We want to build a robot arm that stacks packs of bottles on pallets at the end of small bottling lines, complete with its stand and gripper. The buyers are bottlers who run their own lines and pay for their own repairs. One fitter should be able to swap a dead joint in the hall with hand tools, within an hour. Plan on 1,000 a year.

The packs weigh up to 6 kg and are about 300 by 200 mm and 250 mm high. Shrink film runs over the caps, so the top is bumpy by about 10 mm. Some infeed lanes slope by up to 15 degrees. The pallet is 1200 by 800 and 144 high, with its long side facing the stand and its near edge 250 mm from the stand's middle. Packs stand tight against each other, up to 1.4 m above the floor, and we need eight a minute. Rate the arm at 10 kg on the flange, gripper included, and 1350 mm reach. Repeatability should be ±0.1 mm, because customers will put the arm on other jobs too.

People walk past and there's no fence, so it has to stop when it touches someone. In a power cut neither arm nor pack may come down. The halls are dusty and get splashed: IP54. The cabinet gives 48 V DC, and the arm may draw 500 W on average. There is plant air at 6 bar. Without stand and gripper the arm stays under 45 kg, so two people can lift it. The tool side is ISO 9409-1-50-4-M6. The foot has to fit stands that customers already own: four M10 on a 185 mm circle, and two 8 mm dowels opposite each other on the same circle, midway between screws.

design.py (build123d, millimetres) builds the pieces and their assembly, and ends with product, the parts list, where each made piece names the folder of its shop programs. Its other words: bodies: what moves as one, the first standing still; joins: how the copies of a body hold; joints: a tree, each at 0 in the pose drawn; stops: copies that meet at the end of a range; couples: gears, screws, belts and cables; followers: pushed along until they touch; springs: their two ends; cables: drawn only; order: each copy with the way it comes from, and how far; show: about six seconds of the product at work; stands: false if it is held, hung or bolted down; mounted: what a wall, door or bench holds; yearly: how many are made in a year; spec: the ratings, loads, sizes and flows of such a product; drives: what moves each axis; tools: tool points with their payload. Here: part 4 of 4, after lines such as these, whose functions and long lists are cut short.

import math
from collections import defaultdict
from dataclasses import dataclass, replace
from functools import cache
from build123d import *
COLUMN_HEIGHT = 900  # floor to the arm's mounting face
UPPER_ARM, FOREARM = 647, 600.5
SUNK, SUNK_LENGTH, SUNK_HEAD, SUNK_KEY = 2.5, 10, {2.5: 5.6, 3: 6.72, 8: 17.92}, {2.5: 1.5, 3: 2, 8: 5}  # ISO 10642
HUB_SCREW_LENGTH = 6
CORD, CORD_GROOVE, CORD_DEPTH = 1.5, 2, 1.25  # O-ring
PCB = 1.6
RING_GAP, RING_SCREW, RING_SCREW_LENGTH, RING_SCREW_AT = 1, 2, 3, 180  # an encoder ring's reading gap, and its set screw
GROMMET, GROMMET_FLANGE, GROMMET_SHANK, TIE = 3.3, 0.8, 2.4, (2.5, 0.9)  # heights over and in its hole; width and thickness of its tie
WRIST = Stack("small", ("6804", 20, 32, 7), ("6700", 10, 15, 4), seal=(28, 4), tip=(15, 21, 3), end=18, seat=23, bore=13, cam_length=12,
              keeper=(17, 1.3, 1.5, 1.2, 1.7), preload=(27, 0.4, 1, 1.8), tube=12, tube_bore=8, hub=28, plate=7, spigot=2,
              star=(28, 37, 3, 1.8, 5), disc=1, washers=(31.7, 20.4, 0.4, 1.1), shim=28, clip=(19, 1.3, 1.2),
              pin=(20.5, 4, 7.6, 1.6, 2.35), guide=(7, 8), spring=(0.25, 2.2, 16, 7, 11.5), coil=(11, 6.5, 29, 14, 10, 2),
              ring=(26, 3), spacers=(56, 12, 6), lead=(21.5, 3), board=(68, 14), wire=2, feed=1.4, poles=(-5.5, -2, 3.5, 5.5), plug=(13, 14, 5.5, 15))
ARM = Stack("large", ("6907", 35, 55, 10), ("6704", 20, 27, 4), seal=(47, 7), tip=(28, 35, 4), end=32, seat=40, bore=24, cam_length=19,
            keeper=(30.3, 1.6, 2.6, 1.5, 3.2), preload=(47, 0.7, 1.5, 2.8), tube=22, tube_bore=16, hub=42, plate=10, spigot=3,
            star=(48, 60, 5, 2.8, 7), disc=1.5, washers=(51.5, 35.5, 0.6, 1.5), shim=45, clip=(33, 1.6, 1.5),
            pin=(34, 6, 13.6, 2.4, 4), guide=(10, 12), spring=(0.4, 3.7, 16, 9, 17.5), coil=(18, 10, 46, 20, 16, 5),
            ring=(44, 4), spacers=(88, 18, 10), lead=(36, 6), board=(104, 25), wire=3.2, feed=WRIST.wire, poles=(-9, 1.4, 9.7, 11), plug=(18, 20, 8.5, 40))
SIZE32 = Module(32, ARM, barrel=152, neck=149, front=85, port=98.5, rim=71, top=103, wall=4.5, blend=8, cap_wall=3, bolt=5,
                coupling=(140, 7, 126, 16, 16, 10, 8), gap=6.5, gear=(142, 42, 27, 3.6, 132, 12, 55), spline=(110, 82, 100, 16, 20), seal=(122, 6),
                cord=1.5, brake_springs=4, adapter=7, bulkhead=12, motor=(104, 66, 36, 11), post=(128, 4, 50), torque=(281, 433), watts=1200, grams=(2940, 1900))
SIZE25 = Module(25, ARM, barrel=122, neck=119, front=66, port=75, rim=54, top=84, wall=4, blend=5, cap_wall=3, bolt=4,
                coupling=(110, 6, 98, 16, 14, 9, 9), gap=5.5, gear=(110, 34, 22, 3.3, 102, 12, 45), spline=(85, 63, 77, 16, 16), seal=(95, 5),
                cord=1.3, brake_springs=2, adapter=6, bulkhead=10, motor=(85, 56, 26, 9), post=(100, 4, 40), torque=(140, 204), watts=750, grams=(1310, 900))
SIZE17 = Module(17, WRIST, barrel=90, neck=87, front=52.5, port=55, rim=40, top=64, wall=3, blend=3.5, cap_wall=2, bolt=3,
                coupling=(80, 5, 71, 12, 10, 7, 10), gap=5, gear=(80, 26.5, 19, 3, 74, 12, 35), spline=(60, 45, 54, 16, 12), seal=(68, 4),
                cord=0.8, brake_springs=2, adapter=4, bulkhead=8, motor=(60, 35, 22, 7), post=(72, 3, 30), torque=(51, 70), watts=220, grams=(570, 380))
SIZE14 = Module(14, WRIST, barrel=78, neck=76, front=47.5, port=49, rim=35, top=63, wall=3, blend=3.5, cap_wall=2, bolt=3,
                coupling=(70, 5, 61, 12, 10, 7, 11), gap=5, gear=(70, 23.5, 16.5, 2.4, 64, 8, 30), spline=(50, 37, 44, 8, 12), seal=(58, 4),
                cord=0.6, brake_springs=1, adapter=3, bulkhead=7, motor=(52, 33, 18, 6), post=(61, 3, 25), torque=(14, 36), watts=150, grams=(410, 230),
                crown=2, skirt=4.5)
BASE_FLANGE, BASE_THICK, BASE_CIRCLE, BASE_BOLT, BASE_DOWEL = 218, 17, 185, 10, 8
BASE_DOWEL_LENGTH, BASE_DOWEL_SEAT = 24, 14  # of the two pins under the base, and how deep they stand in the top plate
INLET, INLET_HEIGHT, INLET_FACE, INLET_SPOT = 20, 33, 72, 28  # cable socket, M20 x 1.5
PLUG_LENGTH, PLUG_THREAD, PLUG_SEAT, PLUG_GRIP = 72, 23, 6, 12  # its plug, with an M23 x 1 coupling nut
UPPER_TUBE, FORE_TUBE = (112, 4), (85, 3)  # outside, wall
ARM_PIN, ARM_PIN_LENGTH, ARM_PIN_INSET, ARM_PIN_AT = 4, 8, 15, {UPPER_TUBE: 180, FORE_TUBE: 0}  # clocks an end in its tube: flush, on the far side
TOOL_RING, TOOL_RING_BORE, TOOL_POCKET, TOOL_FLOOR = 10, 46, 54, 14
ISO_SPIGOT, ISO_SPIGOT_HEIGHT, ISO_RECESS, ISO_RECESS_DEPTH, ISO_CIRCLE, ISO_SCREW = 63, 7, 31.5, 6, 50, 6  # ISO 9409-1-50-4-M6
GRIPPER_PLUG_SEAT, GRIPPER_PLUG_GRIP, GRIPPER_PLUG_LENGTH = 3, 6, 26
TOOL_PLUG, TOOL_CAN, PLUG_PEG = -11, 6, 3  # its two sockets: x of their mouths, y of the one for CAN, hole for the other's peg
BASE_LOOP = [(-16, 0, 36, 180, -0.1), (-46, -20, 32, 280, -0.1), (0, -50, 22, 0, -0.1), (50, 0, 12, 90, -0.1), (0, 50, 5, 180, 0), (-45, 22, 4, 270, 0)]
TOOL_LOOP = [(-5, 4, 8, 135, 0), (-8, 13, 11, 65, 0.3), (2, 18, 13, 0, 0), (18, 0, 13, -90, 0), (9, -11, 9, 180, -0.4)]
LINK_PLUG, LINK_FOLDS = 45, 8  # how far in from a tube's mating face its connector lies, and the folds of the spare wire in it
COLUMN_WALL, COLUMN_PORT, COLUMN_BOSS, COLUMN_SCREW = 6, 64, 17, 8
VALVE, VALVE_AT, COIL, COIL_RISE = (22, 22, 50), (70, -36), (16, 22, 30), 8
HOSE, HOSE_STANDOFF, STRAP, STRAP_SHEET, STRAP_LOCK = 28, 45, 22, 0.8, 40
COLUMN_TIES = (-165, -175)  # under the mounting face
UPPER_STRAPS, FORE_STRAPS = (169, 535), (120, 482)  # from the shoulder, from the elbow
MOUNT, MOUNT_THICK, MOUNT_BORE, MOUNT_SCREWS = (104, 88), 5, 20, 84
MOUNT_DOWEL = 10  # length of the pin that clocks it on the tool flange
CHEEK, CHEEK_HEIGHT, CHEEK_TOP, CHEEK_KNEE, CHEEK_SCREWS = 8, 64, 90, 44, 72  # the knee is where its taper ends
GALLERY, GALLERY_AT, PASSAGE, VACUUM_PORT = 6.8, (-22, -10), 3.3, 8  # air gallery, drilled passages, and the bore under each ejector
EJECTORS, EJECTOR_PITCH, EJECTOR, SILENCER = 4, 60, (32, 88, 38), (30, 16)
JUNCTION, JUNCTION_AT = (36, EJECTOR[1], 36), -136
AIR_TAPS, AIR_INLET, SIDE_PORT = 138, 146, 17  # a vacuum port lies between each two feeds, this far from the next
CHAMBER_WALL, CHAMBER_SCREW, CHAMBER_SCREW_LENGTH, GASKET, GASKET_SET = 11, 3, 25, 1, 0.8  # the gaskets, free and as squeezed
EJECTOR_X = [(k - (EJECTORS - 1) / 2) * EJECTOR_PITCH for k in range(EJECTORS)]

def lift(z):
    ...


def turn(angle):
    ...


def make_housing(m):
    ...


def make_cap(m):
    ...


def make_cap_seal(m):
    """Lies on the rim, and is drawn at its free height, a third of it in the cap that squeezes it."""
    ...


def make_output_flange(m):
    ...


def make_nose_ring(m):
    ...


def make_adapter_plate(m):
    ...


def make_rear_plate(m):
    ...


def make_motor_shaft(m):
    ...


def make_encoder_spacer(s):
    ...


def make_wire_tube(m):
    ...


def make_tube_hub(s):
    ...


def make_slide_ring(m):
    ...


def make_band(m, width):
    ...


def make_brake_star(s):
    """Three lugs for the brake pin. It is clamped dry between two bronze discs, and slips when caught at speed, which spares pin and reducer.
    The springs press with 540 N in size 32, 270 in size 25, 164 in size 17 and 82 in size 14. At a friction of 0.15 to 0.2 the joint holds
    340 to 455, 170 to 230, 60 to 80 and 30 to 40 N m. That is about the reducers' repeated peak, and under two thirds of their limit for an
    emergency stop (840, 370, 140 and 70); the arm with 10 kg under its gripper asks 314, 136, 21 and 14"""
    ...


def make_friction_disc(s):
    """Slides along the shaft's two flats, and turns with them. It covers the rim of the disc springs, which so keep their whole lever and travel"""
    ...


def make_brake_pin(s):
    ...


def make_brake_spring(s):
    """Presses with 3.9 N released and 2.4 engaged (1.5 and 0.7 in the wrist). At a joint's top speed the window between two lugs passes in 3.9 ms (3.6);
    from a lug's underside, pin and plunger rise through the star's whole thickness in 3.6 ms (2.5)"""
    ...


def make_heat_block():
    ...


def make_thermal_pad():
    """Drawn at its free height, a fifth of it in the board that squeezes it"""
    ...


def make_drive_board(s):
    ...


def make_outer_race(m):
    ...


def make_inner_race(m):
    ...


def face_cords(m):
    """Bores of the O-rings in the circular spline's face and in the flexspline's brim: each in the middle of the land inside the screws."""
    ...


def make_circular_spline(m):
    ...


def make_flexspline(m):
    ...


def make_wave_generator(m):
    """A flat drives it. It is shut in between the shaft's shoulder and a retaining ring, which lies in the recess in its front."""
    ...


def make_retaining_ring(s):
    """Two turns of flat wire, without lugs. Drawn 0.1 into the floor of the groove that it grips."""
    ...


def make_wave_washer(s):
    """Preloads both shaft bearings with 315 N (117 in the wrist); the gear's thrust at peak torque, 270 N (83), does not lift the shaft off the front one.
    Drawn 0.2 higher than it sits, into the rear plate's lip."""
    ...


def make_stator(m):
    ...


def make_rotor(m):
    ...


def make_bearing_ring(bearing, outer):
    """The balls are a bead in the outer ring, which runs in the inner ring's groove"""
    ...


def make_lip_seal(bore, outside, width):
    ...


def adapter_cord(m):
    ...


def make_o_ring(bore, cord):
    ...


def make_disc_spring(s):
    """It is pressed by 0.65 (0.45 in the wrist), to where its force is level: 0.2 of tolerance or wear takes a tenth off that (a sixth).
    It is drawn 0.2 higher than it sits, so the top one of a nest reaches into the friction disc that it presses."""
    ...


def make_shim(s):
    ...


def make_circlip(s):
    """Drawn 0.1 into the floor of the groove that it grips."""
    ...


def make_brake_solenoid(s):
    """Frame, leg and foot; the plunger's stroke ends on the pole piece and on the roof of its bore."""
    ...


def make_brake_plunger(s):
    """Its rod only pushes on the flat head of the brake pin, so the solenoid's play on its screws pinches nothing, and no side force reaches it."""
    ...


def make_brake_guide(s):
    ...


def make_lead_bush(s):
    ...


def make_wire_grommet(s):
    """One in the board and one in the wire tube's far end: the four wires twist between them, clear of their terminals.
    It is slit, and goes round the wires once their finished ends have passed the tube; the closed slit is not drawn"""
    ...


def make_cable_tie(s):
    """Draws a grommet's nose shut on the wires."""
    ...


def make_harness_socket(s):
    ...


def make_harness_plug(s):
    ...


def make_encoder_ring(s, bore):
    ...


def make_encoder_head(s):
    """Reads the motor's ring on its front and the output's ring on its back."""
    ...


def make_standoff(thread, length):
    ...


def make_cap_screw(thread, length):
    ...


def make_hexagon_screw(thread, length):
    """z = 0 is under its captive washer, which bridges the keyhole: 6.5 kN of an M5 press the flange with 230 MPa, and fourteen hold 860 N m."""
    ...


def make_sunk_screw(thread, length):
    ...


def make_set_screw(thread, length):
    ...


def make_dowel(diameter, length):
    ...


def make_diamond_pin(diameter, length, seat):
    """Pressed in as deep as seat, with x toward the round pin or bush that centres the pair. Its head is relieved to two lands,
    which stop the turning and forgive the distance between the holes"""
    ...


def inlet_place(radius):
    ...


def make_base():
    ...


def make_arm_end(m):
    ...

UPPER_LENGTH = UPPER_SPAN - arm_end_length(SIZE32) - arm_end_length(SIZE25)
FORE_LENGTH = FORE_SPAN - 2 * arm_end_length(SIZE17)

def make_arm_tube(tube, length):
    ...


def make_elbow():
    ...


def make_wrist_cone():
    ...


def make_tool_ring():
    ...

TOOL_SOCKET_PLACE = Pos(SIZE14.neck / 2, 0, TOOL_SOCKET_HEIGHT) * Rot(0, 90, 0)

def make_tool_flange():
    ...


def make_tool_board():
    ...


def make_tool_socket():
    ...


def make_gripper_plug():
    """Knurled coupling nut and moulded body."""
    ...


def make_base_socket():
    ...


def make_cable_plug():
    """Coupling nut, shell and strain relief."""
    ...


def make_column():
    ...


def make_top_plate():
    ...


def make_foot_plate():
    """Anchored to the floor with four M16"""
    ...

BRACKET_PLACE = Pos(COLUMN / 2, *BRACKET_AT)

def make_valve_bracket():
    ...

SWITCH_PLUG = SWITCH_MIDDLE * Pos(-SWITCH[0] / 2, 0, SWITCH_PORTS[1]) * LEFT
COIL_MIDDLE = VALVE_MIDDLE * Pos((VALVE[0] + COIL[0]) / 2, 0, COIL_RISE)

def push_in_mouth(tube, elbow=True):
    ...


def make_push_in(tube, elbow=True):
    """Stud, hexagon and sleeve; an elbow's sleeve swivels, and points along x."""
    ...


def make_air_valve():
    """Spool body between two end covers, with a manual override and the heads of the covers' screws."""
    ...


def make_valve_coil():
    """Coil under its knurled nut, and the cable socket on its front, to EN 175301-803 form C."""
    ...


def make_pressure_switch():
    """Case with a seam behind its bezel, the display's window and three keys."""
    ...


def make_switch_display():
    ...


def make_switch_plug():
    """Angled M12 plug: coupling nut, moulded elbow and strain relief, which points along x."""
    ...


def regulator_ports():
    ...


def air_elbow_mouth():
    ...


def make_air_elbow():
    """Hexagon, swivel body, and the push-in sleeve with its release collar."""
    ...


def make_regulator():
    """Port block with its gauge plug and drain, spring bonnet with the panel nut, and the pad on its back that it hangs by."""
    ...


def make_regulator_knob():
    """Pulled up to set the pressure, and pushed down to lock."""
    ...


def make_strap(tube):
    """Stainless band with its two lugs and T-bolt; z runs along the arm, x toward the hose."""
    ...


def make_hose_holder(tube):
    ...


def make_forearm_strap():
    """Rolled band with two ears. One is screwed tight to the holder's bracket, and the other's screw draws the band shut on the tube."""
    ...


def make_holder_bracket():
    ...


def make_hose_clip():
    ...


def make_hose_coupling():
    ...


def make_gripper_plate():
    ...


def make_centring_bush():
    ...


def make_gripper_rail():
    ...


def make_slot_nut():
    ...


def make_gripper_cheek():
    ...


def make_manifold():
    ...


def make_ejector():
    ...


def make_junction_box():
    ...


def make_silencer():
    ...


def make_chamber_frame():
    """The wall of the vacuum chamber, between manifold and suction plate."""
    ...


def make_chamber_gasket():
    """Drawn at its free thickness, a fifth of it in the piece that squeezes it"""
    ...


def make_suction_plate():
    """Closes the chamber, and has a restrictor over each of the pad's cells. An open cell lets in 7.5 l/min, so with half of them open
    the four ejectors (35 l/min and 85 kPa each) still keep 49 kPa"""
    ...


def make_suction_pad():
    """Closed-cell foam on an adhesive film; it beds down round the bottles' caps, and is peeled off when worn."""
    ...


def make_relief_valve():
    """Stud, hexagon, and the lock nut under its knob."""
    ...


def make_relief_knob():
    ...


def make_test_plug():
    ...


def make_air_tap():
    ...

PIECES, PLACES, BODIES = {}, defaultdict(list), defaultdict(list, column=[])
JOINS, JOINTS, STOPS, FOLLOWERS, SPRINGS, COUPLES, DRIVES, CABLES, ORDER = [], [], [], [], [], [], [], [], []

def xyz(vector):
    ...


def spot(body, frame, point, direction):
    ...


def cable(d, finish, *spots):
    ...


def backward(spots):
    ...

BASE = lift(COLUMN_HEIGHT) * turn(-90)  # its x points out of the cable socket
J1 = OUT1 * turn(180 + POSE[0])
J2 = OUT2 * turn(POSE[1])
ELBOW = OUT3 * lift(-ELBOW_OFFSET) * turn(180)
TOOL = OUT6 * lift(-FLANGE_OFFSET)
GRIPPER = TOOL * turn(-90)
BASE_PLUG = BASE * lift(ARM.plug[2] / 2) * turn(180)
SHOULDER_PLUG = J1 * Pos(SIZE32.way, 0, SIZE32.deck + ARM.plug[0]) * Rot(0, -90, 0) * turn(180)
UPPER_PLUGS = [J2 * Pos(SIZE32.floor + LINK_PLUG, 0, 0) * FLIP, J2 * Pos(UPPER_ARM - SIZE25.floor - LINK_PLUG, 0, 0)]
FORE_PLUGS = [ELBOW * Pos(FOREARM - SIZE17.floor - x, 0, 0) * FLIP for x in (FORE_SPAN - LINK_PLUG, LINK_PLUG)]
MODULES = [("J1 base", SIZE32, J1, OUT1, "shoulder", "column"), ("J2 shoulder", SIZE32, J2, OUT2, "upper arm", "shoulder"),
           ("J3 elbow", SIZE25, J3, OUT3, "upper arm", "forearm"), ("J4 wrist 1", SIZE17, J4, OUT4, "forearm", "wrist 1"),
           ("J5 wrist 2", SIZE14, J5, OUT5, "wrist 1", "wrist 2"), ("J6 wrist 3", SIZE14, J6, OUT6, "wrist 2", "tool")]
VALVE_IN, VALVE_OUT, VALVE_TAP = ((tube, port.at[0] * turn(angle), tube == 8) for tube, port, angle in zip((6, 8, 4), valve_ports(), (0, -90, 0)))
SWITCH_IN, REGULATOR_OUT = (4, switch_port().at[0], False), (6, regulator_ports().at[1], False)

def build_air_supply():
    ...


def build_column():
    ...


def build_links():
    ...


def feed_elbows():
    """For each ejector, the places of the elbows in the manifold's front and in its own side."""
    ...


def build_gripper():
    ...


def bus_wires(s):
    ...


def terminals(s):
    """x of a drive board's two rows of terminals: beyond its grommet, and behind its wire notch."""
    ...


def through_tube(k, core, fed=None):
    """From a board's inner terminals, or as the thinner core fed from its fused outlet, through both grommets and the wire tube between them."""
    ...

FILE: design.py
def through_port(k, core):
    """From the middle of a port, through its window and past the motor, to the board's outer terminals."""
    _, m, frame, _, held, _ = MODULES[k]
    s, mouth = m.stack, m.floor - GROMMET
    bend, level = 3.5 * s.wire, m.board + PCB + 1.5 * s.wire
    return [spot(held, frame, (mouth, -core.row, 0), (-1, 0, 0)), spot(held, frame, (m.way, -core.row, mouth - m.way), (0, 0, 1)),
            spot(held, frame, (m.way, core.outer, level - bend), (0, 0, 1)), spot(held, frame, (m.way - bend, core.outer, level), (-1, 0, 0)),
            spot(held, frame, (terminals(s)[1], core.outer, level), (-1, 0, 0))]


def at_plug(s, body, place, core, side):
    """Where a core leaves an in-line connector's plug (side 1) or its socket (-1)."""
    return [spot(body, place, (side * s.plug[0], core.row, 0), (side, 0, 0))]


def service_loop(body, frame, core, rows):
    """The cores lie side by side along it."""
    return [spot(body, frame * Pos(x, y, z) * turn(heading), (0, -core.row, 0), (1, 0, rise)) for x, y, z, heading, rise in rows]


def link_harness(s, body, plugs, core):
    """From one end of an arm tube to the other, in loose folds that let either connector come out by 150."""
    start = s.plug[0] + LINK_PLUG / 2
    fold = ((plugs[1].position - plugs[0].position).length - 2 * start) / LINK_FOLDS
    spots = []
    for k in range(LINK_FOLDS):
        side = (-1) ** k
        spots += [spot(body, plugs[0], (start + k * fold, core.row, 0), (0, 0, side)), spot(body, plugs[0], (start + (k + 0.5) * fold, core.row, 0.7 * side * fold), (1, 0, 0))]
    cable(core.d, core.colour, *at_plug(s, body, plugs[0], core, 1), *spots[1:], *backward(at_plug(s, body, plugs[1], core, -1)))


def wire_arm():
    """J1's leads are 340 to 400 long past its flange, and J6's 90 to 110: each is plugged in while the two parts are held apart, and coils up as they close."""
    for thick, thin in zip(bus_wires(ARM), bus_wires(WRIST)):
        power, colour = thick.d == ARM.wire, thick.colour
        last = replace(thin, d=WRIST.feed) if power else thin
        cable(thick.d, colour, *at_plug(ARM, "column", BASE_PLUG, thick, -1), spot("column", BASE, (INLET_FACE - 9, -thick.row, INLET_HEIGHT), (1, 0, 0)))
        cable(thick.d, colour, *through_tube(0, thick), *service_loop("column", BASE, thick, BASE_LOOP), *backward(at_plug(ARM, "column", BASE_PLUG, thick, 1)))
        outer, top, bend = terminals(ARM)[1], SIZE32.deck + 2 * ARM.plug[0], 3.2 * ARM.wire
        cable(thick.d, colour, *at_plug(ARM, "shoulder", SHOULDER_PLUG, thick, -1), spot("shoulder", J1, (SIZE32.way - bend, (thick.outer - thick.row) / 2, top + bend), (-1, 0, 0)),
              spot("shoulder", J1, (outer, thick.outer, top), (-1, 0, -0.4)))
        cable(thick.d, colour, *through_tube(1, thick), through_port(0, thick)[1], *backward(at_plug(ARM, "shoulder", SHOULDER_PLUG, thick, 1)))
        cable(thick.d, colour, *at_plug(ARM, "upper arm", UPPER_PLUGS[0], thick, -1), *through_port(1, thick))
        link_harness(ARM, "upper arm", UPPER_PLUGS, thick)
        cable(thick.d, colour, *at_plug(ARM, "upper arm", UPPER_PLUGS[1], thick, 1), *through_port(2, thick))
        cable(thin.d, colour, *through_tube(2, thick, power and thin), spot("forearm", ELBOW, (45, -thin.row, 0), (1, 0, 0)), *backward(at_plug(WRIST, "forearm", FORE_PLUGS[0], thin, -1)))
        link_harness(WRIST, "forearm", FORE_PLUGS, thin)
        cable(thin.d, colour, *at_plug(WRIST, "forearm", FORE_PLUGS[1], thin, 1), *through_port(3, thin))
        cable(thin.d, colour, *through_tube(3, thin), *through_port(4, thin))
        cable(thin.d, colour, *through_tube(4, thin), *through_port(5, thin)[1:])
        pole = thin.inner if power else TOOL_CAN + (thin.inner - sum(WRIST.poles[2:]) / 2) * 0.6
        cable(last.d, colour, *through_tube(5, thin, power and last), *service_loop("tool", TOOL_BOARD_PLACE, thin, TOOL_LOOP),
              *[spot("tool", TOOL_BOARD_PLACE, (TOOL_PLUG + x, pole, PCB + 2.5), (-1, 0, 0)) for x in (6, 0)])
    cable(2, "grey plastic", spot("tool", TOOL * TOOL_SOCKET_PLACE, (-1, 0, -9), (0, 0, -1)), spot("tool", TOOL * TOOL_SOCKET_PLACE, (-1, 0, -16), (0, 0, -1)))


def tube_end(body, tube, place, elbow=True):
    """Where a tube leaves its push-in fitting."""
    return [spot(body, place * push_in_mouth(tube, elbow), (0, 0, 0), (0, 0, 1))]


def wire_gripper():
    """A green air tube to each ejector. The cable runs from the tool socket to the back of the junction box, and on from one ejector to the next"""
    def back(x, out, direction):
        return spot("tool", MANIFOLD, (x, EJECTOR[1] / 2 + out, EJECTOR[2] / 2), direction)

    for feed, port in feed_elbows():
        mouth = feed * push_in_mouth(4)
        cable(4, "#14523a plastic", *tube_end("tool", 4, feed), spot("tool", mouth, (0, 15, 14), (0, 1, 0)), *backward(tube_end("tool", 4, port)))
    side, units = EJECTOR[0] / 4, [JUNCTION_AT, *EJECTOR_X]
    cable(4, "black rubber", spot("tool", GRIPPER_PLUG, (0, 0, GRIPPER_PLUG_LENGTH), (0, 0, 1)), spot("tool", GRIPPER, (-40, 95, -14), (-1, 0, -0.7)),
          back(JUNCTION_AT + 15, 35, (-1, -0.4, 0)), back(JUNCTION_AT - side, 0, (0, -1, 0)))
    for x, following in zip(units, units[1:]):
        cable(4, "black rubber", back(x + side, 0, (0, 1, 0)), back((x + following) / 2, 18, (1, 0, 0)), back(following - side, 0, (0, -1, 0)))

def wire_cell():
    def fixed(*rows):
        return [spot("column", lift(COLUMN_HEIGHT), row[:3], row[3:]) for row in rows]

    def unit(point, direction):
        return spot("column", BRACKET_PLACE, point, direction)

    upper, fore = UPPER_TUBE[0] / 2 + HOSE_STANDOFF, FORE_TUBE[0] / 2 + HOSE_STANDOFF
    hose_mouth = spot("forearm", ELBOW, (FORE_STRAPS[1] + 10, fore, 0), (1, 0, 0))
    cable(11, "black rubber", spot("column", BASE * inlet_place(INLET_FACE), (0, 0, PLUG_LENGTH), (0, 0, 1)),
          *fixed((2, -183, -5, 0.3, 0, -1), (50, -165, -48, 1, 0.6, -0.45), (92, -112, -80, 0.3, 1, -0.6), (98, -72, -150, 0, 0.1, -1), (92, -66, -420, 0, 0, -1),
                 (92, -66, -700, 0, 0, -1)), spot("column", CABLE_END, (0, 0, PLUG_LENGTH - PLUG_SEAT), (0, 0, -1)))
    # The conduit holds the air tubes and the 24 V leads, which are drawn only where they leave it. It slides in its holders, and has slack
    # for the palletizing moves, not for whole turns of the joints
    cable(HOSE, "black rubber", spot("column", HOSE_END, (0, 0, 0), (0, 0, -1)),
          *fixed((-60, -240, -700, 0, 0, 1), (-50, -240, -455, 0.1, 0, 1), (58, -228, -335, 1, 0.1, 0), (168, -215, -455, 0, 0, -1), (168, -215, -640, 0, 0, -1),
                 (130, -125, -740, -0.4, 1, 0), (93, -35, -640, 0, 0, 1), (94, -35, -270, 0, 0, 1), (112, -42, -135, 0.3, -0.1, 1), (225, -100, -57, 1, -0.6, 0.35),
                 (345, -165, -10, 1, -0.5, 0.4), (425, -195, 75, 0, -0.1, 1), (345, -175, 147, -1, 0, 0.7)),
          spot("upper arm", J2, (22, 30, 128), (0.1, 1, -0.1)), spot("upper arm", J2, (84, 107, 66), (0.7, 0.3, -0.8)),
          *[spot("upper arm", J2, (x, upper, 0), (1, 0, 0)) for x in UPPER_STRAPS],
          spot("upper arm", J2, (UPPER_ARM + 90, 70, -60), (0.6, -0.8, -0.4)),
          *[spot("forearm", ELBOW, (x, fore, 0), (1, 0, 0)) for x in FORE_STRAPS], hose_mouth)
    for z in COLUMN_TIES:  # round conduit and cable, where they meet
        cable(2, "black plastic", *fixed((118, -40, z, 0, 1, 0), (103, -24, z, -1, 0, 0), (88, -40, z, 0, -1, 0), (91, -71, z, 0.1, -1, 0), (98, -78, z, 1, 0, 0),
                                         (105, -73, z, 0.4, 1, 0), (117, -44, z, 0.3, 1, 0)))
    cable(8, "black rubber", hose_mouth, spot("forearm", ELBOW, (550, 78, -36), (1, -0.4, -0.8)), spot("forearm", ELBOW, (620, 55, -80), (1, 0, 0.2)),
          spot("tool", GRIPPER, (-110, 70, 30), (1, 0, -0.4)), spot("tool", GRIPPER, (-10, 66, -12), (1, 0, -0.4)),
          spot("tool", GRIPPER, (AIR_INLET - 40, 70, -45), (1, 0, -0.15)), *backward(tube_end("tool", 8, INLET_ELBOW)))

    def fitting(tube, place, elbow):
        return tube_end("column", tube, BRACKET_PLACE * place, elbow)

    cable(6, "#45464a plastic", spot("column", BRACKET_PLACE * regulator_ports().at[0] * air_elbow_mouth(), (0, 0, 0), (0, 0, 1)), unit((180, -19, -85), (-1, -0.2, -0.4)),
          unit((148, -26, -87), (-1, -0.2, 0.1)), unit((32, -46, -58), (-1, 0, 0.2)))  # air main to regulator
    cable(6, "black plastic", *fitting(*REGULATOR_OUT), *backward(fitting(*VALVE_IN)))  # regulator to valve
    cable(8, "black rubber", *fitting(*VALVE_OUT), unit((31, -44, -43), (-1, -0.3, 0)))  # valve to gripper, by the conduit
    cable(4, "grey plastic", *fitting(*VALVE_TAP), unit((27, -11, -12), (0, 0, 1)), *backward(fitting(*SWITCH_IN)))  # valve to pressure switch
    for y in (-1.1, 1.1):  # the valve's two leads
        cable(2, "black rubber", spot("column", BRACKET_PLACE * COIL_MIDDLE, (0, y - COIL[1] / 2 - 6.5, 15), (0, 0, 1)), unit((70, y - 30, -1), (-1, 0, 0.1)),
              unit((32, y - 30, 30), (-0.3, 0, 1)), unit((24, y - 30, 90), (0, 0, 1)))
    cable(4, "black rubber", spot("column", BRACKET_PLACE * SWITCH_PLUG, (26, 0, 14), (1, 0, 0)), unit((28, -32, 85), (-0.4, -0.6, 1)))  # the pressure switch's three cores


TOOL_BOARD_PLACE = TOOL * lift(TOOL_FLOOR + WRIST.spacers[2])
GRIPPER_PLUG = TOOL * TOOL_SOCKET_PLACE * lift(GRIPPER_PLUG_SEAT)
MANIFOLD = GRIPPER * lift(-CHEEK_HEIGHT)
JUNCTION_PLACE = MANIFOLD * Pos(JUNCTION_AT, 0, 0)
INLET_ELBOW = MANIFOLD * Pos(AIR_INLET, GALLERY_AT[0], 0) * turn(90)
CABLE_END = Pos(92, -400, 14.5) * Rot(-90, 0, 0)  # lies on the floor, for the control box
HOSE_END = Pos(-260, -240, 18) * Rot(0, -90, 0)  # lies on the floor, for the air main
build_column()
build_air_supply()
build_links()
build_gripper()
wire_arm()
wire_gripper()
wire_cell()


def reach(base=0, shoulder=0, elbow=0, tilt=0, twist=0):
    """Joint moves from the pose as drawn; wrist 1 follows shoulder and elbow, which keeps the gripper level."""
    return dict(zip([name for name, *_ in MODULES], (base, shoulder, elbow, shoulder + elbow, tilt, twist)))


# Up from the pallet, over to the infeed, down onto a pack, up, back, and down onto the layer. With the pack, lift and swing are slowed for the grip. Letting go has no time of its own yet.
CYCLE = [(reach(0, 10, 4), 0.6), (reach(-90, 8, -8, 20, 180), 1.5), (reach(-90, -10, -16, 0, 180), 0.7), (reach(-90, -10, -16, 0, 180), 0.3),
         (reach(-90, 8, -4, 0, 180), 1.1), (reach(0, 10, 4), 2.6), (reach(), 0.7)]


def placed(name, piece):
    return [place * piece for place in PLACES[name]]


if __name__ == "__main__":
    assembly = Compound(children=[
        *placed("Adapter plate 14", make_adapter_plate(SIZE14)),  # Adapter plate 14
        *placed("Adapter plate 17", make_adapter_plate(SIZE17)),  # Adapter plate 17
        *placed("Adapter plate 25", make_adapter_plate(SIZE25)),  # Adapter plate 25
        *placed("Adapter plate 32", make_adapter_plate(SIZE32)),  # Adapter plate 32
        *placed("Arm band 17", make_band(SIZE17, SIZE17.arm_band)),  # Arm band 17
        *placed("Arm band 25", make_band(SIZE25, SIZE25.arm_band)),  # Arm band 25
        *placed("Arm band 32", make_band(SIZE32, SIZE32.arm_band)),  # Arm band 32
        *placed("Arm end 17", make_arm_end(SIZE17)),  # Arm end 17
        *placed("Arm end 25", make_arm_end(SIZE25)),  # Arm end 25
        *placed("Arm end 32", make_arm_end(SIZE32)),  # Arm end 32
        *placed("Base", make_base()),  # Base
        *placed("Brake pin large", make_brake_pin(ARM)),  # Brake pin large
        *placed("Brake pin small", make_brake_pin(WRIST)),  # Brake pin small
        *placed("Brake spring large", make_brake_spring(ARM)),  # Brake spring large
        *placed("Brake spring small", make_brake_spring(WRIST)),  # Brake spring small
        *placed("Brake star large", make_brake_star(ARM)),  # Brake star large
        *placed("Brake star small", make_brake_star(WRIST)),  # Brake star small
        *placed("Cap 14", make_cap(SIZE14)),  # Cap 14
        *placed("Cap 17", make_cap(SIZE17)),  # Cap 17
        *placed("Cap 25", make_cap(SIZE25)),  # Cap 25
        *placed("Cap 32", make_cap(SIZE32)),  # Cap 32
        *placed("Centring bush", make_centring_bush()),  # Centring bush
        *placed("Chamber frame", make_chamber_frame()),  # Chamber frame
        *placed("Chamber gasket", make_chamber_gasket()),  # Chamber gasket
        *placed("Column", make_column()),  # Column
        *placed("Drive board large", make_drive_board(ARM)),  # Drive board large
        *placed("Drive board small", make_drive_board(WRIST)),  # Drive board small
        *placed("Elbow", make_elbow()),  # Elbow
        *placed("Encoder spacer large", make_encoder_spacer(ARM)),  # Encoder spacer large
        *placed("Encoder spacer small", make_encoder_spacer(WRIST)),  # Encoder spacer small
        *placed("Foot plate", make_foot_plate()),  # Foot plate
        *placed("Forearm strap", make_forearm_strap()),  # Forearm strap
        *placed("Forearm tube", make_arm_tube(FORE_TUBE, FORE_LENGTH)),  # Forearm tube
        *placed("Friction disc large", make_friction_disc(ARM)),  # Friction disc large
        *placed("Friction disc small", make_friction_disc(WRIST)),  # Friction disc small
        *placed("Gripper cheek", make_gripper_cheek()),  # Gripper cheek
        *placed("Gripper plate", make_gripper_plate()),  # Gripper plate
        *placed("Gripper rail", make_gripper_rail()),  # Gripper rail
        *placed("Heat block", make_heat_block()),  # Heat block
        *placed("Holder bracket", make_holder_bracket()),  # Holder bracket
        *placed("Housing 14", make_housing(SIZE14)),  # Housing 14
        *placed("Housing 17", make_housing(SIZE17)),  # Housing 17
        *placed("Housing 25", make_housing(SIZE25)),  # Housing 25
        *placed("Housing 32", make_housing(SIZE32)),  # Housing 32
        *placed("Joint band 14", make_band(SIZE14, SIZE14.band)),  # Joint band 14
        *placed("Joint band 17", make_band(SIZE17, SIZE17.band)),  # Joint band 17
        *placed("Joint band 25", make_band(SIZE25, SIZE25.band)),  # Joint band 25
        *placed("Joint band 32", make_band(SIZE32, SIZE32.band)),  # Joint band 32
        *placed("Manifold", make_manifold()),  # Manifold
        *placed("Motor shaft 14", make_motor_shaft(SIZE14)),  # Motor shaft 14
        *placed("Motor shaft 17", make_motor_shaft(SIZE17)),  # Motor shaft 17
        *placed("Motor shaft 25", make_motor_shaft(SIZE25)),  # Motor shaft 25
        *placed("Motor shaft 32", make_motor_shaft(SIZE32)),  # Motor shaft 32
        *placed("Nose ring 14", make_nose_ring(SIZE14)),  # Nose ring 14
        *placed("Nose ring 17", make_nose_ring(SIZE17)),  # Nose ring 17
        *placed("Nose ring 25", make_nose_ring(SIZE25)),  # Nose ring 25
        *placed("Nose ring 32", make_nose_ring(SIZE32)),  # Nose ring 32
        *placed("Output flange 14", make_output_flange(SIZE14)),  # Output flange 14
        *placed("Output flange 17", make_output_flange(SIZE17)),  # Output flange 17
        *placed("Output flange 25", make_output_flange(SIZE25)),  # Output flange 25
        *placed("Output flange 32", make_output_flange(SIZE32)),  # Output flange 32
        *placed("Rear plate 14", make_rear_plate(SIZE14)),  # Rear plate 14
        *placed("Rear plate 17", make_rear_plate(SIZE17)),  # Rear plate 17
        *placed("Rear plate 25", make_rear_plate(SIZE25)),  # Rear plate 25
        *placed("Rear plate 32", make_rear_plate(SIZE32)),  # Rear plate 32
        *placed("Slide ring 14", make_slide_ring(SIZE14)),  # Slide ring 14
        *placed("Slide ring 17", make_slide_ring(SIZE17)),  # Slide ring 17
        *placed("Slide ring 25", make_slide_ring(SIZE25)),  # Slide ring 25
        *placed("Slide ring 32", make_slide_ring(SIZE32)),  # Slide ring 32
        *placed("Suction pad", make_suction_pad()),  # Suction pad
        *placed("Suction plate", make_suction_plate()),  # Suction plate
        *placed("Tool board", make_tool_board()),  # Tool board
        *placed("Tool flange", make_tool_flange()),  # Tool flange
        *placed("Tool ring", make_tool_ring()),  # Tool ring
        *placed("Top plate", make_top_plate()),  # Top plate
        *placed("Tube hub large", make_tube_hub(ARM)),  # Tube hub large
        *placed("Tube hub small", make_tube_hub(WRIST)),  # Tube hub small
        *placed("Upper arm tube", make_arm_tube(UPPER_TUBE, UPPER_LENGTH)),  # Upper arm tube
        *placed("Valve bracket", make_valve_bracket()),  # Valve bracket
        *placed("Wire tube 14", make_wire_tube(SIZE14)),  # Wire tube 14
        *placed("Wire tube 17", make_wire_tube(SIZE17)),  # Wire tube 17
        *placed("Wire tube 25", make_wire_tube(SIZE25)),  # Wire tube 25
        *placed("Wire tube 32", make_wire_tube(SIZE32)),  # Wire tube 32
        *placed("Wrist cone", make_wrist_cone()),  # Wrist cone
        *placed("Air elbow", make_air_elbow()),  # Air elbow
        *placed("Air tap", make_air_tap()),  # Air tap
        *placed("Air valve", make_air_valve()),  # Air valve
        *placed("Arm pin", make_dowel(ARM_PIN, ARM_PIN_LENGTH)),  # Arm pin
        *placed("Base dowel", make_dowel(BASE_DOWEL, BASE_DOWEL_LENGTH)),  # Base dowel
        *placed("Base socket", make_base_socket()),  # Base socket
        *placed("Bearing 6700 inner ring", make_bearing_ring(WRIST.tube_bearing, outer=False)),  # Bearing 6700 inner ring
        *placed("Bearing 6700 outer ring", make_bearing_ring(WRIST.tube_bearing, outer=True)),  # Bearing 6700 outer ring
        *placed("Bearing 6704 inner ring", make_bearing_ring(ARM.tube_bearing, outer=False)),  # Bearing 6704 inner ring
        *placed("Bearing 6704 outer ring", make_bearing_ring(ARM.tube_bearing, outer=True)),  # Bearing 6704 outer ring
        *placed("Bearing 6804 inner ring", make_bearing_ring(WRIST.bearing, outer=False)),  # Bearing 6804 inner ring
        *placed("Bearing 6804 outer ring", make_bearing_ring(WRIST.bearing, outer=True)),  # Bearing 6804 outer ring
        *placed("Bearing 6907 inner ring", make_bearing_ring(ARM.bearing, outer=False)),  # Bearing 6907 inner ring
        *placed("Bearing 6907 outer ring", make_bearing_ring(ARM.bearing, outer=True)),  # Bearing 6907 outer ring
        *placed("Brake guide large", make_brake_guide(ARM)),  # Brake guide large
        *placed("Brake guide small", make_brake_guide(WRIST)),  # Brake guide small
        *placed("Brake plunger large", make_brake_plunger(ARM)),  # Brake plunger large
        *placed("Brake plunger small", make_brake_plunger(WRIST)),  # Brake plunger small
        *placed("Brake solenoid large", make_brake_solenoid(ARM)),  # Brake solenoid large
        *placed("Brake solenoid small", make_brake_solenoid(WRIST)),  # Brake solenoid small
        *placed("Brim O ring 14", make_o_ring(face_cords(SIZE14)[1], SIZE14.cord)),  # Brim O ring 14
        *placed("Brim O ring 17", make_o_ring(face_cords(SIZE17)[1], SIZE17.cord)),  # Brim O ring 17
        *placed("Brim O ring 25", make_o_ring(face_cords(SIZE25)[1], SIZE25.cord)),  # Brim O ring 25
        *placed("Brim O ring 32", make_o_ring(face_cords(SIZE32)[1], SIZE32.cord)),  # Brim O ring 32
        *placed("Cable plug", make_cable_plug()),  # Cable plug
        *placed("Cable tie large", make_cable_tie(ARM)),  # Cable tie large
        *placed("Cable tie small", make_cable_tie(WRIST)),  # Cable tie small
        *placed("Cap screw M3x6", make_cap_screw(3, 6)),  # Cap screw M3x6
        *placed("Cap screw M3x8", make_cap_screw(3, 8)),  # Cap screw M3x8
        *placed("Cap screw M3x12", make_cap_screw(3, 12)),  # Cap screw M3x12
        *placed("Cap screw M3x16", make_cap_screw(3, 16)),  # Cap screw M3x16
        *placed("Cap screw M3x30", make_cap_screw(3, 30)),  # Cap screw M3x30
        *placed("Cap screw M3x35", make_cap_screw(3, 35)),  # Cap screw M3x35
        *placed("Cap screw M4x10", make_cap_screw(4, 10)),  # Cap screw M4x10
        *placed("Cap screw M4x16", make_cap_screw(4, 16)),  # Cap screw M4x16
        *placed("Cap screw M4x25", make_cap_screw(4, 25)),  # Cap screw M4x25
        *placed("Cap screw M4x45", make_cap_screw(4, 45)),  # Cap screw M4x45
        *placed("Cap screw M5x10", make_cap_screw(5, 10)),  # Cap screw M5x10
        *placed("Cap screw M5x16", make_cap_screw(5, 16)),  # Cap screw M5x16
        *placed("Cap screw M5x20", make_cap_screw(5, 20)),  # Cap screw M5x20
        *placed("Cap screw M5x55", make_cap_screw(5, 55)),  # Cap screw M5x55
        *placed("Cap screw M6x12", make_cap_screw(6, 12)),  # Cap screw M6x12
        *placed("Cap screw M8x30", make_cap_screw(8, 30)),  # Cap screw M8x30
        *placed("Cap screw M10x30", make_cap_screw(10, 30)),  # Cap screw M10x30
        *placed("Cap seal 14", make_cap_seal(SIZE14)),  # Cap seal 14
        *placed("Cap seal 17", make_cap_seal(SIZE17)),  # Cap seal 17
        *placed("Cap seal 25", make_cap_seal(SIZE25)),  # Cap seal 25
        *placed("Cap seal 32", make_cap_seal(SIZE32)),  # Cap seal 32
        *placed("Chamber screw", make_sunk_screw(CHAMBER_SCREW, CHAMBER_SCREW_LENGTH)),  # Chamber screw
        *placed("Circlip 20", make_circlip(WRIST)),  # Circlip 20
        *placed("Circlip 35", make_circlip(ARM)),  # Circlip 35
        *placed("Circular spline 14", make_circular_spline(SIZE14)),  # Circular spline 14
        *placed("Circular spline 17", make_circular_spline(SIZE17)),  # Circular spline 17
        *placed("Circular spline 25", make_circular_spline(SIZE25)),  # Circular spline 25
        *placed("Circular spline 32", make_circular_spline(SIZE32)),  # Circular spline 32
        *placed("Disc spring large", make_disc_spring(ARM)),  # Disc spring large
        *placed("Disc spring small", make_disc_spring(WRIST)),  # Disc spring small
        *placed("Ejector", make_ejector()),  # Ejector
        *placed("Encoder head large", make_encoder_head(ARM)),  # Encoder head large
        *placed("Encoder head small", make_encoder_head(WRIST)),  # Encoder head small
        *placed("Encoder set screw", make_set_screw(RING_SCREW, RING_SCREW_LENGTH)),  # Encoder set screw
        *placed("Flexspline 14", make_flexspline(SIZE14)),  # Flexspline 14
        *placed("Flexspline 17", make_flexspline(SIZE17)),  # Flexspline 17
        *placed("Flexspline 25", make_flexspline(SIZE25)),  # Flexspline 25
        *placed("Flexspline 32", make_flexspline(SIZE32)),  # Flexspline 32
        *placed("Foot screw", make_sunk_screw(COLUMN_SCREW, 35)),  # Foot screw
        *placed("Forearm hose holder", make_hose_clip()),  # Forearm hose holder
        *placed("Gallery plug", make_set_screw(8, 8)),  # Gallery plug
        *placed("Gripper dowel", make_diamond_pin(ISO_SCREW, MOUNT_DOWEL, MOUNT_THICK)),  # Gripper dowel
        *placed("Gripper plug", make_gripper_plug()),  # Gripper plug
        *placed("Harness plug large", make_harness_plug(ARM)),  # Harness plug large
        *placed("Harness plug small", make_harness_plug(WRIST)),  # Harness plug small
        *placed("Harness socket large", make_harness_socket(ARM)),  # Harness socket large
        *placed("Harness socket small", make_harness_socket(WRIST)),  # Harness socket small
        *placed("Hexagon screw M3x10", make_hexagon_screw(3, 10)),  # Hexagon screw M3x10
        *placed("Hexagon screw M4x14", make_hexagon_screw(4, 14)),  # Hexagon screw M4x14
        *placed("Hexagon screw M5x16", make_hexagon_screw(5, 16)),  # Hexagon screw M5x16
        *placed("Hose coupling", make_hose_coupling()),  # Hose coupling
        *placed("Hub screw", make_sunk_screw(SUNK, HUB_SCREW_LENGTH)),  # Hub screw
        *placed("Inner race 14", make_inner_race(SIZE14)),  # Inner race 14
        *placed("Inner race 17", make_inner_race(SIZE17)),  # Inner race 17
        *placed("Inner race 25", make_inner_race(SIZE25)),  # Inner race 25
        *placed("Inner race 32", make_inner_race(SIZE32)),  # Inner race 32
        *placed("Junction box", make_junction_box()),  # Junction box
        *placed("Lead bush large", make_lead_bush(ARM)),  # Lead bush large
        *placed("Lead bush small", make_lead_bush(WRIST)),  # Lead bush small
        *placed("Lip seal 15", make_lip_seal(*WRIST.tip)),  # Lip seal 15
        *placed("Lip seal 20", make_lip_seal(20, 28, 4)),  # Lip seal 20
        *placed("Lip seal 28", make_lip_seal(*ARM.tip)),  # Lip seal 28
        *placed("Lip seal 35", make_lip_seal(35, 47, 7)),  # Lip seal 35
        *placed("Lip seal 50", make_lip_seal(50, *SIZE14.seal)),  # Lip seal 50
        *placed("Lip seal 60", make_lip_seal(60, *SIZE17.seal)),  # Lip seal 60
        *placed("Lip seal 85", make_lip_seal(85, *SIZE25.seal)),  # Lip seal 85
        *placed("Lip seal 110", make_lip_seal(110, *SIZE32.seal)),  # Lip seal 110
        *placed("Motor encoder ring large", make_encoder_ring(ARM, ARM.end)),  # Motor encoder ring large
        *placed("Motor encoder ring small", make_encoder_ring(WRIST, WRIST.end)),  # Motor encoder ring small
        *placed("O ring 14", make_o_ring(adapter_cord(SIZE14), CORD)),  # O ring 14
        *placed("O ring 17", make_o_ring(adapter_cord(SIZE17), CORD)),  # O ring 17
        *placed("O ring 25", make_o_ring(adapter_cord(SIZE25), CORD)),  # O ring 25
        *placed("O ring 32", make_o_ring(adapter_cord(SIZE32), CORD)),  # O ring 32
        *placed("Outer race 14", make_outer_race(SIZE14)),  # Outer race 14
        *placed("Outer race 17", make_outer_race(SIZE17)),  # Outer race 17
        *placed("Outer race 25", make_outer_race(SIZE25)),  # Outer race 25
        *placed("Outer race 32", make_outer_race(SIZE32)),  # Outer race 32
        *placed("Output encoder ring large", make_encoder_ring(ARM, ARM.tube_bearing[1])),  # Output encoder ring large
        *placed("Output encoder ring small", make_encoder_ring(WRIST, WRIST.tube_bearing[1])),  # Output encoder ring small
        *placed("Pressure switch", make_pressure_switch()),  # Pressure switch
        *placed("Push-in elbow 4", make_push_in(4)),  # Push-in elbow 4
        *placed("Push-in elbow 8", make_push_in(8)),  # Push-in elbow 8
        *placed("Push-in fitting 4", make_push_in(4, elbow=False)),  # Push-in fitting 4
        *placed("Push-in fitting 6", make_push_in(6, elbow=False)),  # Push-in fitting 6
        *placed("Regulator", make_regulator()),  # Regulator
        *placed("Regulator knob", make_regulator_knob()),  # Regulator knob
        *placed("Relief knob", make_relief_knob()),  # Relief knob
        *placed("Relief valve", make_relief_valve()),  # Relief valve
        *placed("Retaining ring 18", make_retaining_ring(WRIST)),  # Retaining ring 18
        *placed("Retaining ring 32", make_retaining_ring(ARM)),  # Retaining ring 32
        *placed("Rotor 14", make_rotor(SIZE14)),  # Rotor 14
        *placed("Rotor 17", make_rotor(SIZE17)),  # Rotor 17
        *placed("Rotor 25", make_rotor(SIZE25)),  # Rotor 25
        *placed("Rotor 32", make_rotor(SIZE32)),  # Rotor 32
        *placed("Sealing screw M3x8", make_cap_screw(3, 8)),  # Sealing screw M3x8
        *placed("Sealing screw M4x10", make_cap_screw(4, 10)),  # Sealing screw M4x10
        *placed("Shim 20", make_shim(WRIST)),  # Shim 20
        *placed("Shim 35", make_shim(ARM)),  # Shim 35
        *placed("Silencer", make_silencer()),  # Silencer
        *placed("Slot nut", make_slot_nut()),  # Slot nut
        *placed("Spline O ring 14", make_o_ring(face_cords(SIZE14)[0], SIZE14.cord)),  # Spline O ring 14
        *placed("Spline O ring 17", make_o_ring(face_cords(SIZE17)[0], SIZE17.cord)),  # Spline O ring 17
        *placed("Spline O ring 25", make_o_ring(face_cords(SIZE25)[0], SIZE25.cord)),  # Spline O ring 25
        *placed("Spline O ring 32", make_o_ring(face_cords(SIZE32)[0], SIZE32.cord)),  # Spline O ring 32
        *placed("Standoff M3x6", make_standoff(3, 6)),  # Standoff M3x6
        *placed("Standoff M3x10", make_standoff(3, 10)),  # Standoff M3x10
        *placed("Standoff M3x12", make_standoff(3, 12)),  # Standoff M3x12
        *placed("Standoff M3x18", make_standoff(3, 18)),  # Standoff M3x18
        *placed("Standoff M3x25", make_standoff(3, 25)),  # Standoff M3x25
        *placed("Standoff M3x30", make_standoff(3, 30)),  # Standoff M3x30
        *placed("Standoff M4x40", make_standoff(4, 40)),  # Standoff M4x40
        *placed("Standoff M4x50", make_standoff(4, 50)),  # Standoff M4x50
        *placed("Stator 14", make_stator(SIZE14)),  # Stator 14
        *placed("Stator 17", make_stator(SIZE17)),  # Stator 17
        *placed("Stator 25", make_stator(SIZE25)),  # Stator 25
        *placed("Stator 32", make_stator(SIZE32)),  # Stator 32
        *placed("Switch display", make_switch_display()),  # Switch display
        *placed("Switch plug", make_switch_plug()),  # Switch plug
        *placed("Test plug", make_test_plug()),  # Test plug
        *placed("Thermal pad", make_thermal_pad()),  # Thermal pad
        *placed("Tool ring screw", make_sunk_screw(SUNK, SUNK_LENGTH)),  # Tool ring screw
        *placed("Tool socket", make_tool_socket()),  # Tool socket
        *placed("Upper arm hose holder", make_hose_holder(UPPER_TUBE)),  # Upper arm hose holder
        *placed("Upper arm strap", make_strap(UPPER_TUBE)),  # Upper arm strap
        *placed("Valve coil", make_valve_coil()),  # Valve coil
        *placed("Wave generator 14", make_wave_generator(SIZE14)),  # Wave generator 14
        *placed("Wave generator 17", make_wave_generator(SIZE17)),  # Wave generator 17
        *placed("Wave generator 25", make_wave_generator(SIZE25)),  # Wave generator 25
        *placed("Wave generator 32", make_wave_generator(SIZE32)),  # Wave generator 32
        *placed("Wave washer large", make_wave_washer(ARM)),  # Wave washer large
        *placed("Wave washer small", make_wave_washer(WRIST)),  # Wave washer small
        *placed("Wire grommet large", make_wire_grommet(ARM)),  # Wire grommet large
        *placed("Wire grommet small", make_wire_grommet(WRIST)),  # Wire grommet small
    ])

product = {
    "name": "Palletizing collaborative robot arm, 10 kg",
    "yearly": 1000,
    "pieces": PIECES,
    "bodies": BODIES,
    # Every screw and standoff goes in with threadlocker, and every plug and fitting with thread sealant.
    # Each grease room is shut by three lip seals, by the O-rings in the reducer's two faces, and by flange sealant under the nose ring.
    "joins": JOINS,
    "joints": JOINTS,
    "stops": STOPS,
    "followers": FOLLOWERS,
    "springs": SPRINGS,
    "couples": COUPLES,

    # Rated is each reducer's limit for the average torque, and peak its repeated peak. The gripper counts against the payload, which leaves 7 kg for the pack.
    # With the arm level and 10 kg in all at the flange, J2 holds about 270 N m, and has 160 left for speeding up.
    "drives": DRIVES,
    "tools": [{"on": "Tool flange-1", "at": xyz(TOOL.position), "payload_kg": 10}],
    # Rails: 48 V from the control box at the base socket, 10 A in use, behind a 30 A breaker; the controller shares 2000 W, 40 A for two seconds at most, among the six motors.
    #   It runs on the red and black pair from board to board: 4 mm2 on ring lugs as far as J3, from J3's outlet with its 10 A fuse 1.5 mm2 through the wrist,
    #   and from J6's outlet with its 1.5 A fuse 0.25 mm2 to the tool. Behind a fuse of its own, each drive board feeds its brake and makes 12 V 1 A for the gates,
    #   5 V 0.5 A for encoders and CAN, and 3.3 V 0.3 A. The column's shut-off valve and pressure switch take 24 V 0.2 A from the control box.
    # Harness: single fine-stranded cores in thin-wall FEP, tied at both ends of each wire tube and slack between. The ring lugs are wired and tested on the bench;
    #   on the arm, keyed connectors join the base, J1, J2, J3 and J4. From J4 on, each joint's leads end under the next cap, and J6's plug into the tool board.
    # Braking energy: the control box's chopper and resistor lie on the arm's side of the contactors, and hold the rail under 54 V.
    #   Each board's suppressor takes only spikes, and all parts on the rail bear 80 V or more.
    # Earth: the rail is protective extra-low voltage. The base socket's shell bonds base and column to the cable's earth core; no earth wire runs up the arm.
    # Motors: a three-phase bridge on each joint's board, by the black leads: 23 A rated and 36 at peak in size 32, 14 and 21 in size 25, under 7 in the wrist.
    # Brakes: a low-side switch on that board, by the thin red and black pair: the full 48 V for 50 ms push with 5 N (2 in the wrist), then pulses of a quarter hold the plunger on its pole at 12 V.
    # Encoders: its SPI input, by the seven grey wires. Commands: CAN on the blue and white pair, blue on CAN high at both ends, with a TVS array at each socket.
    # Gripper: the ejectors take 24 V 0.35 A, suction off and blow-off from the tool socket, and their vacuum switches, in series, report the grip to it.
    #   They close at 47 kPa, with eight of the pad's sixteen cells sealed, which then hold 150 N (all sixteen 540); a pack that is missed or lost opens them, and the arm stops.
    #   For sloping lanes they are set to close at 55 kPa, with ten cells sealed, which then hold 219 N.
    #   Without power they go on sucking, as their suction valves and the column's valve are normally open. Without air their non-return valves
    #   keep the vacuum only if the pack seals all cells; the column's pressure switch stops the arm when the air begins to fail.
    # Heat: each stator is bonded into its housing, each large bridge lies on its heat block, and each bridge has a thermistor. There is no fan.
    # Stop button: on the pendant. It stops the motors and then opens the 48 V contactors in the control box, so the brake pins spring in.
    "cables": CABLES,
    "order": ORDER,
    "show": [{"move": move, "seconds": seconds} for move, seconds in CYCLE],
    "stands": False,
    "mounted": ["Foot plate-1"],
    "spec": {"grams": 38500 + 32000 + 3000,
             "volts": 48, "watts": 500, "ip": 54, "mates": [["Tool flange-1", f"PCD {ISO_CIRCLE}"], ["Base-1", f"PCD {BASE_CIRCLE}"]],
             "flows": [{"of": "air", "bar": 6, "bore": 2, "in": xyz((INLET_ELBOW * push_in_mouth(8) * lift(-2)).position),
                        "out": xyz((feed * push_in_mouth(4) * lift(-2)).position)} for feed, _ in feed_elbows()]},
}
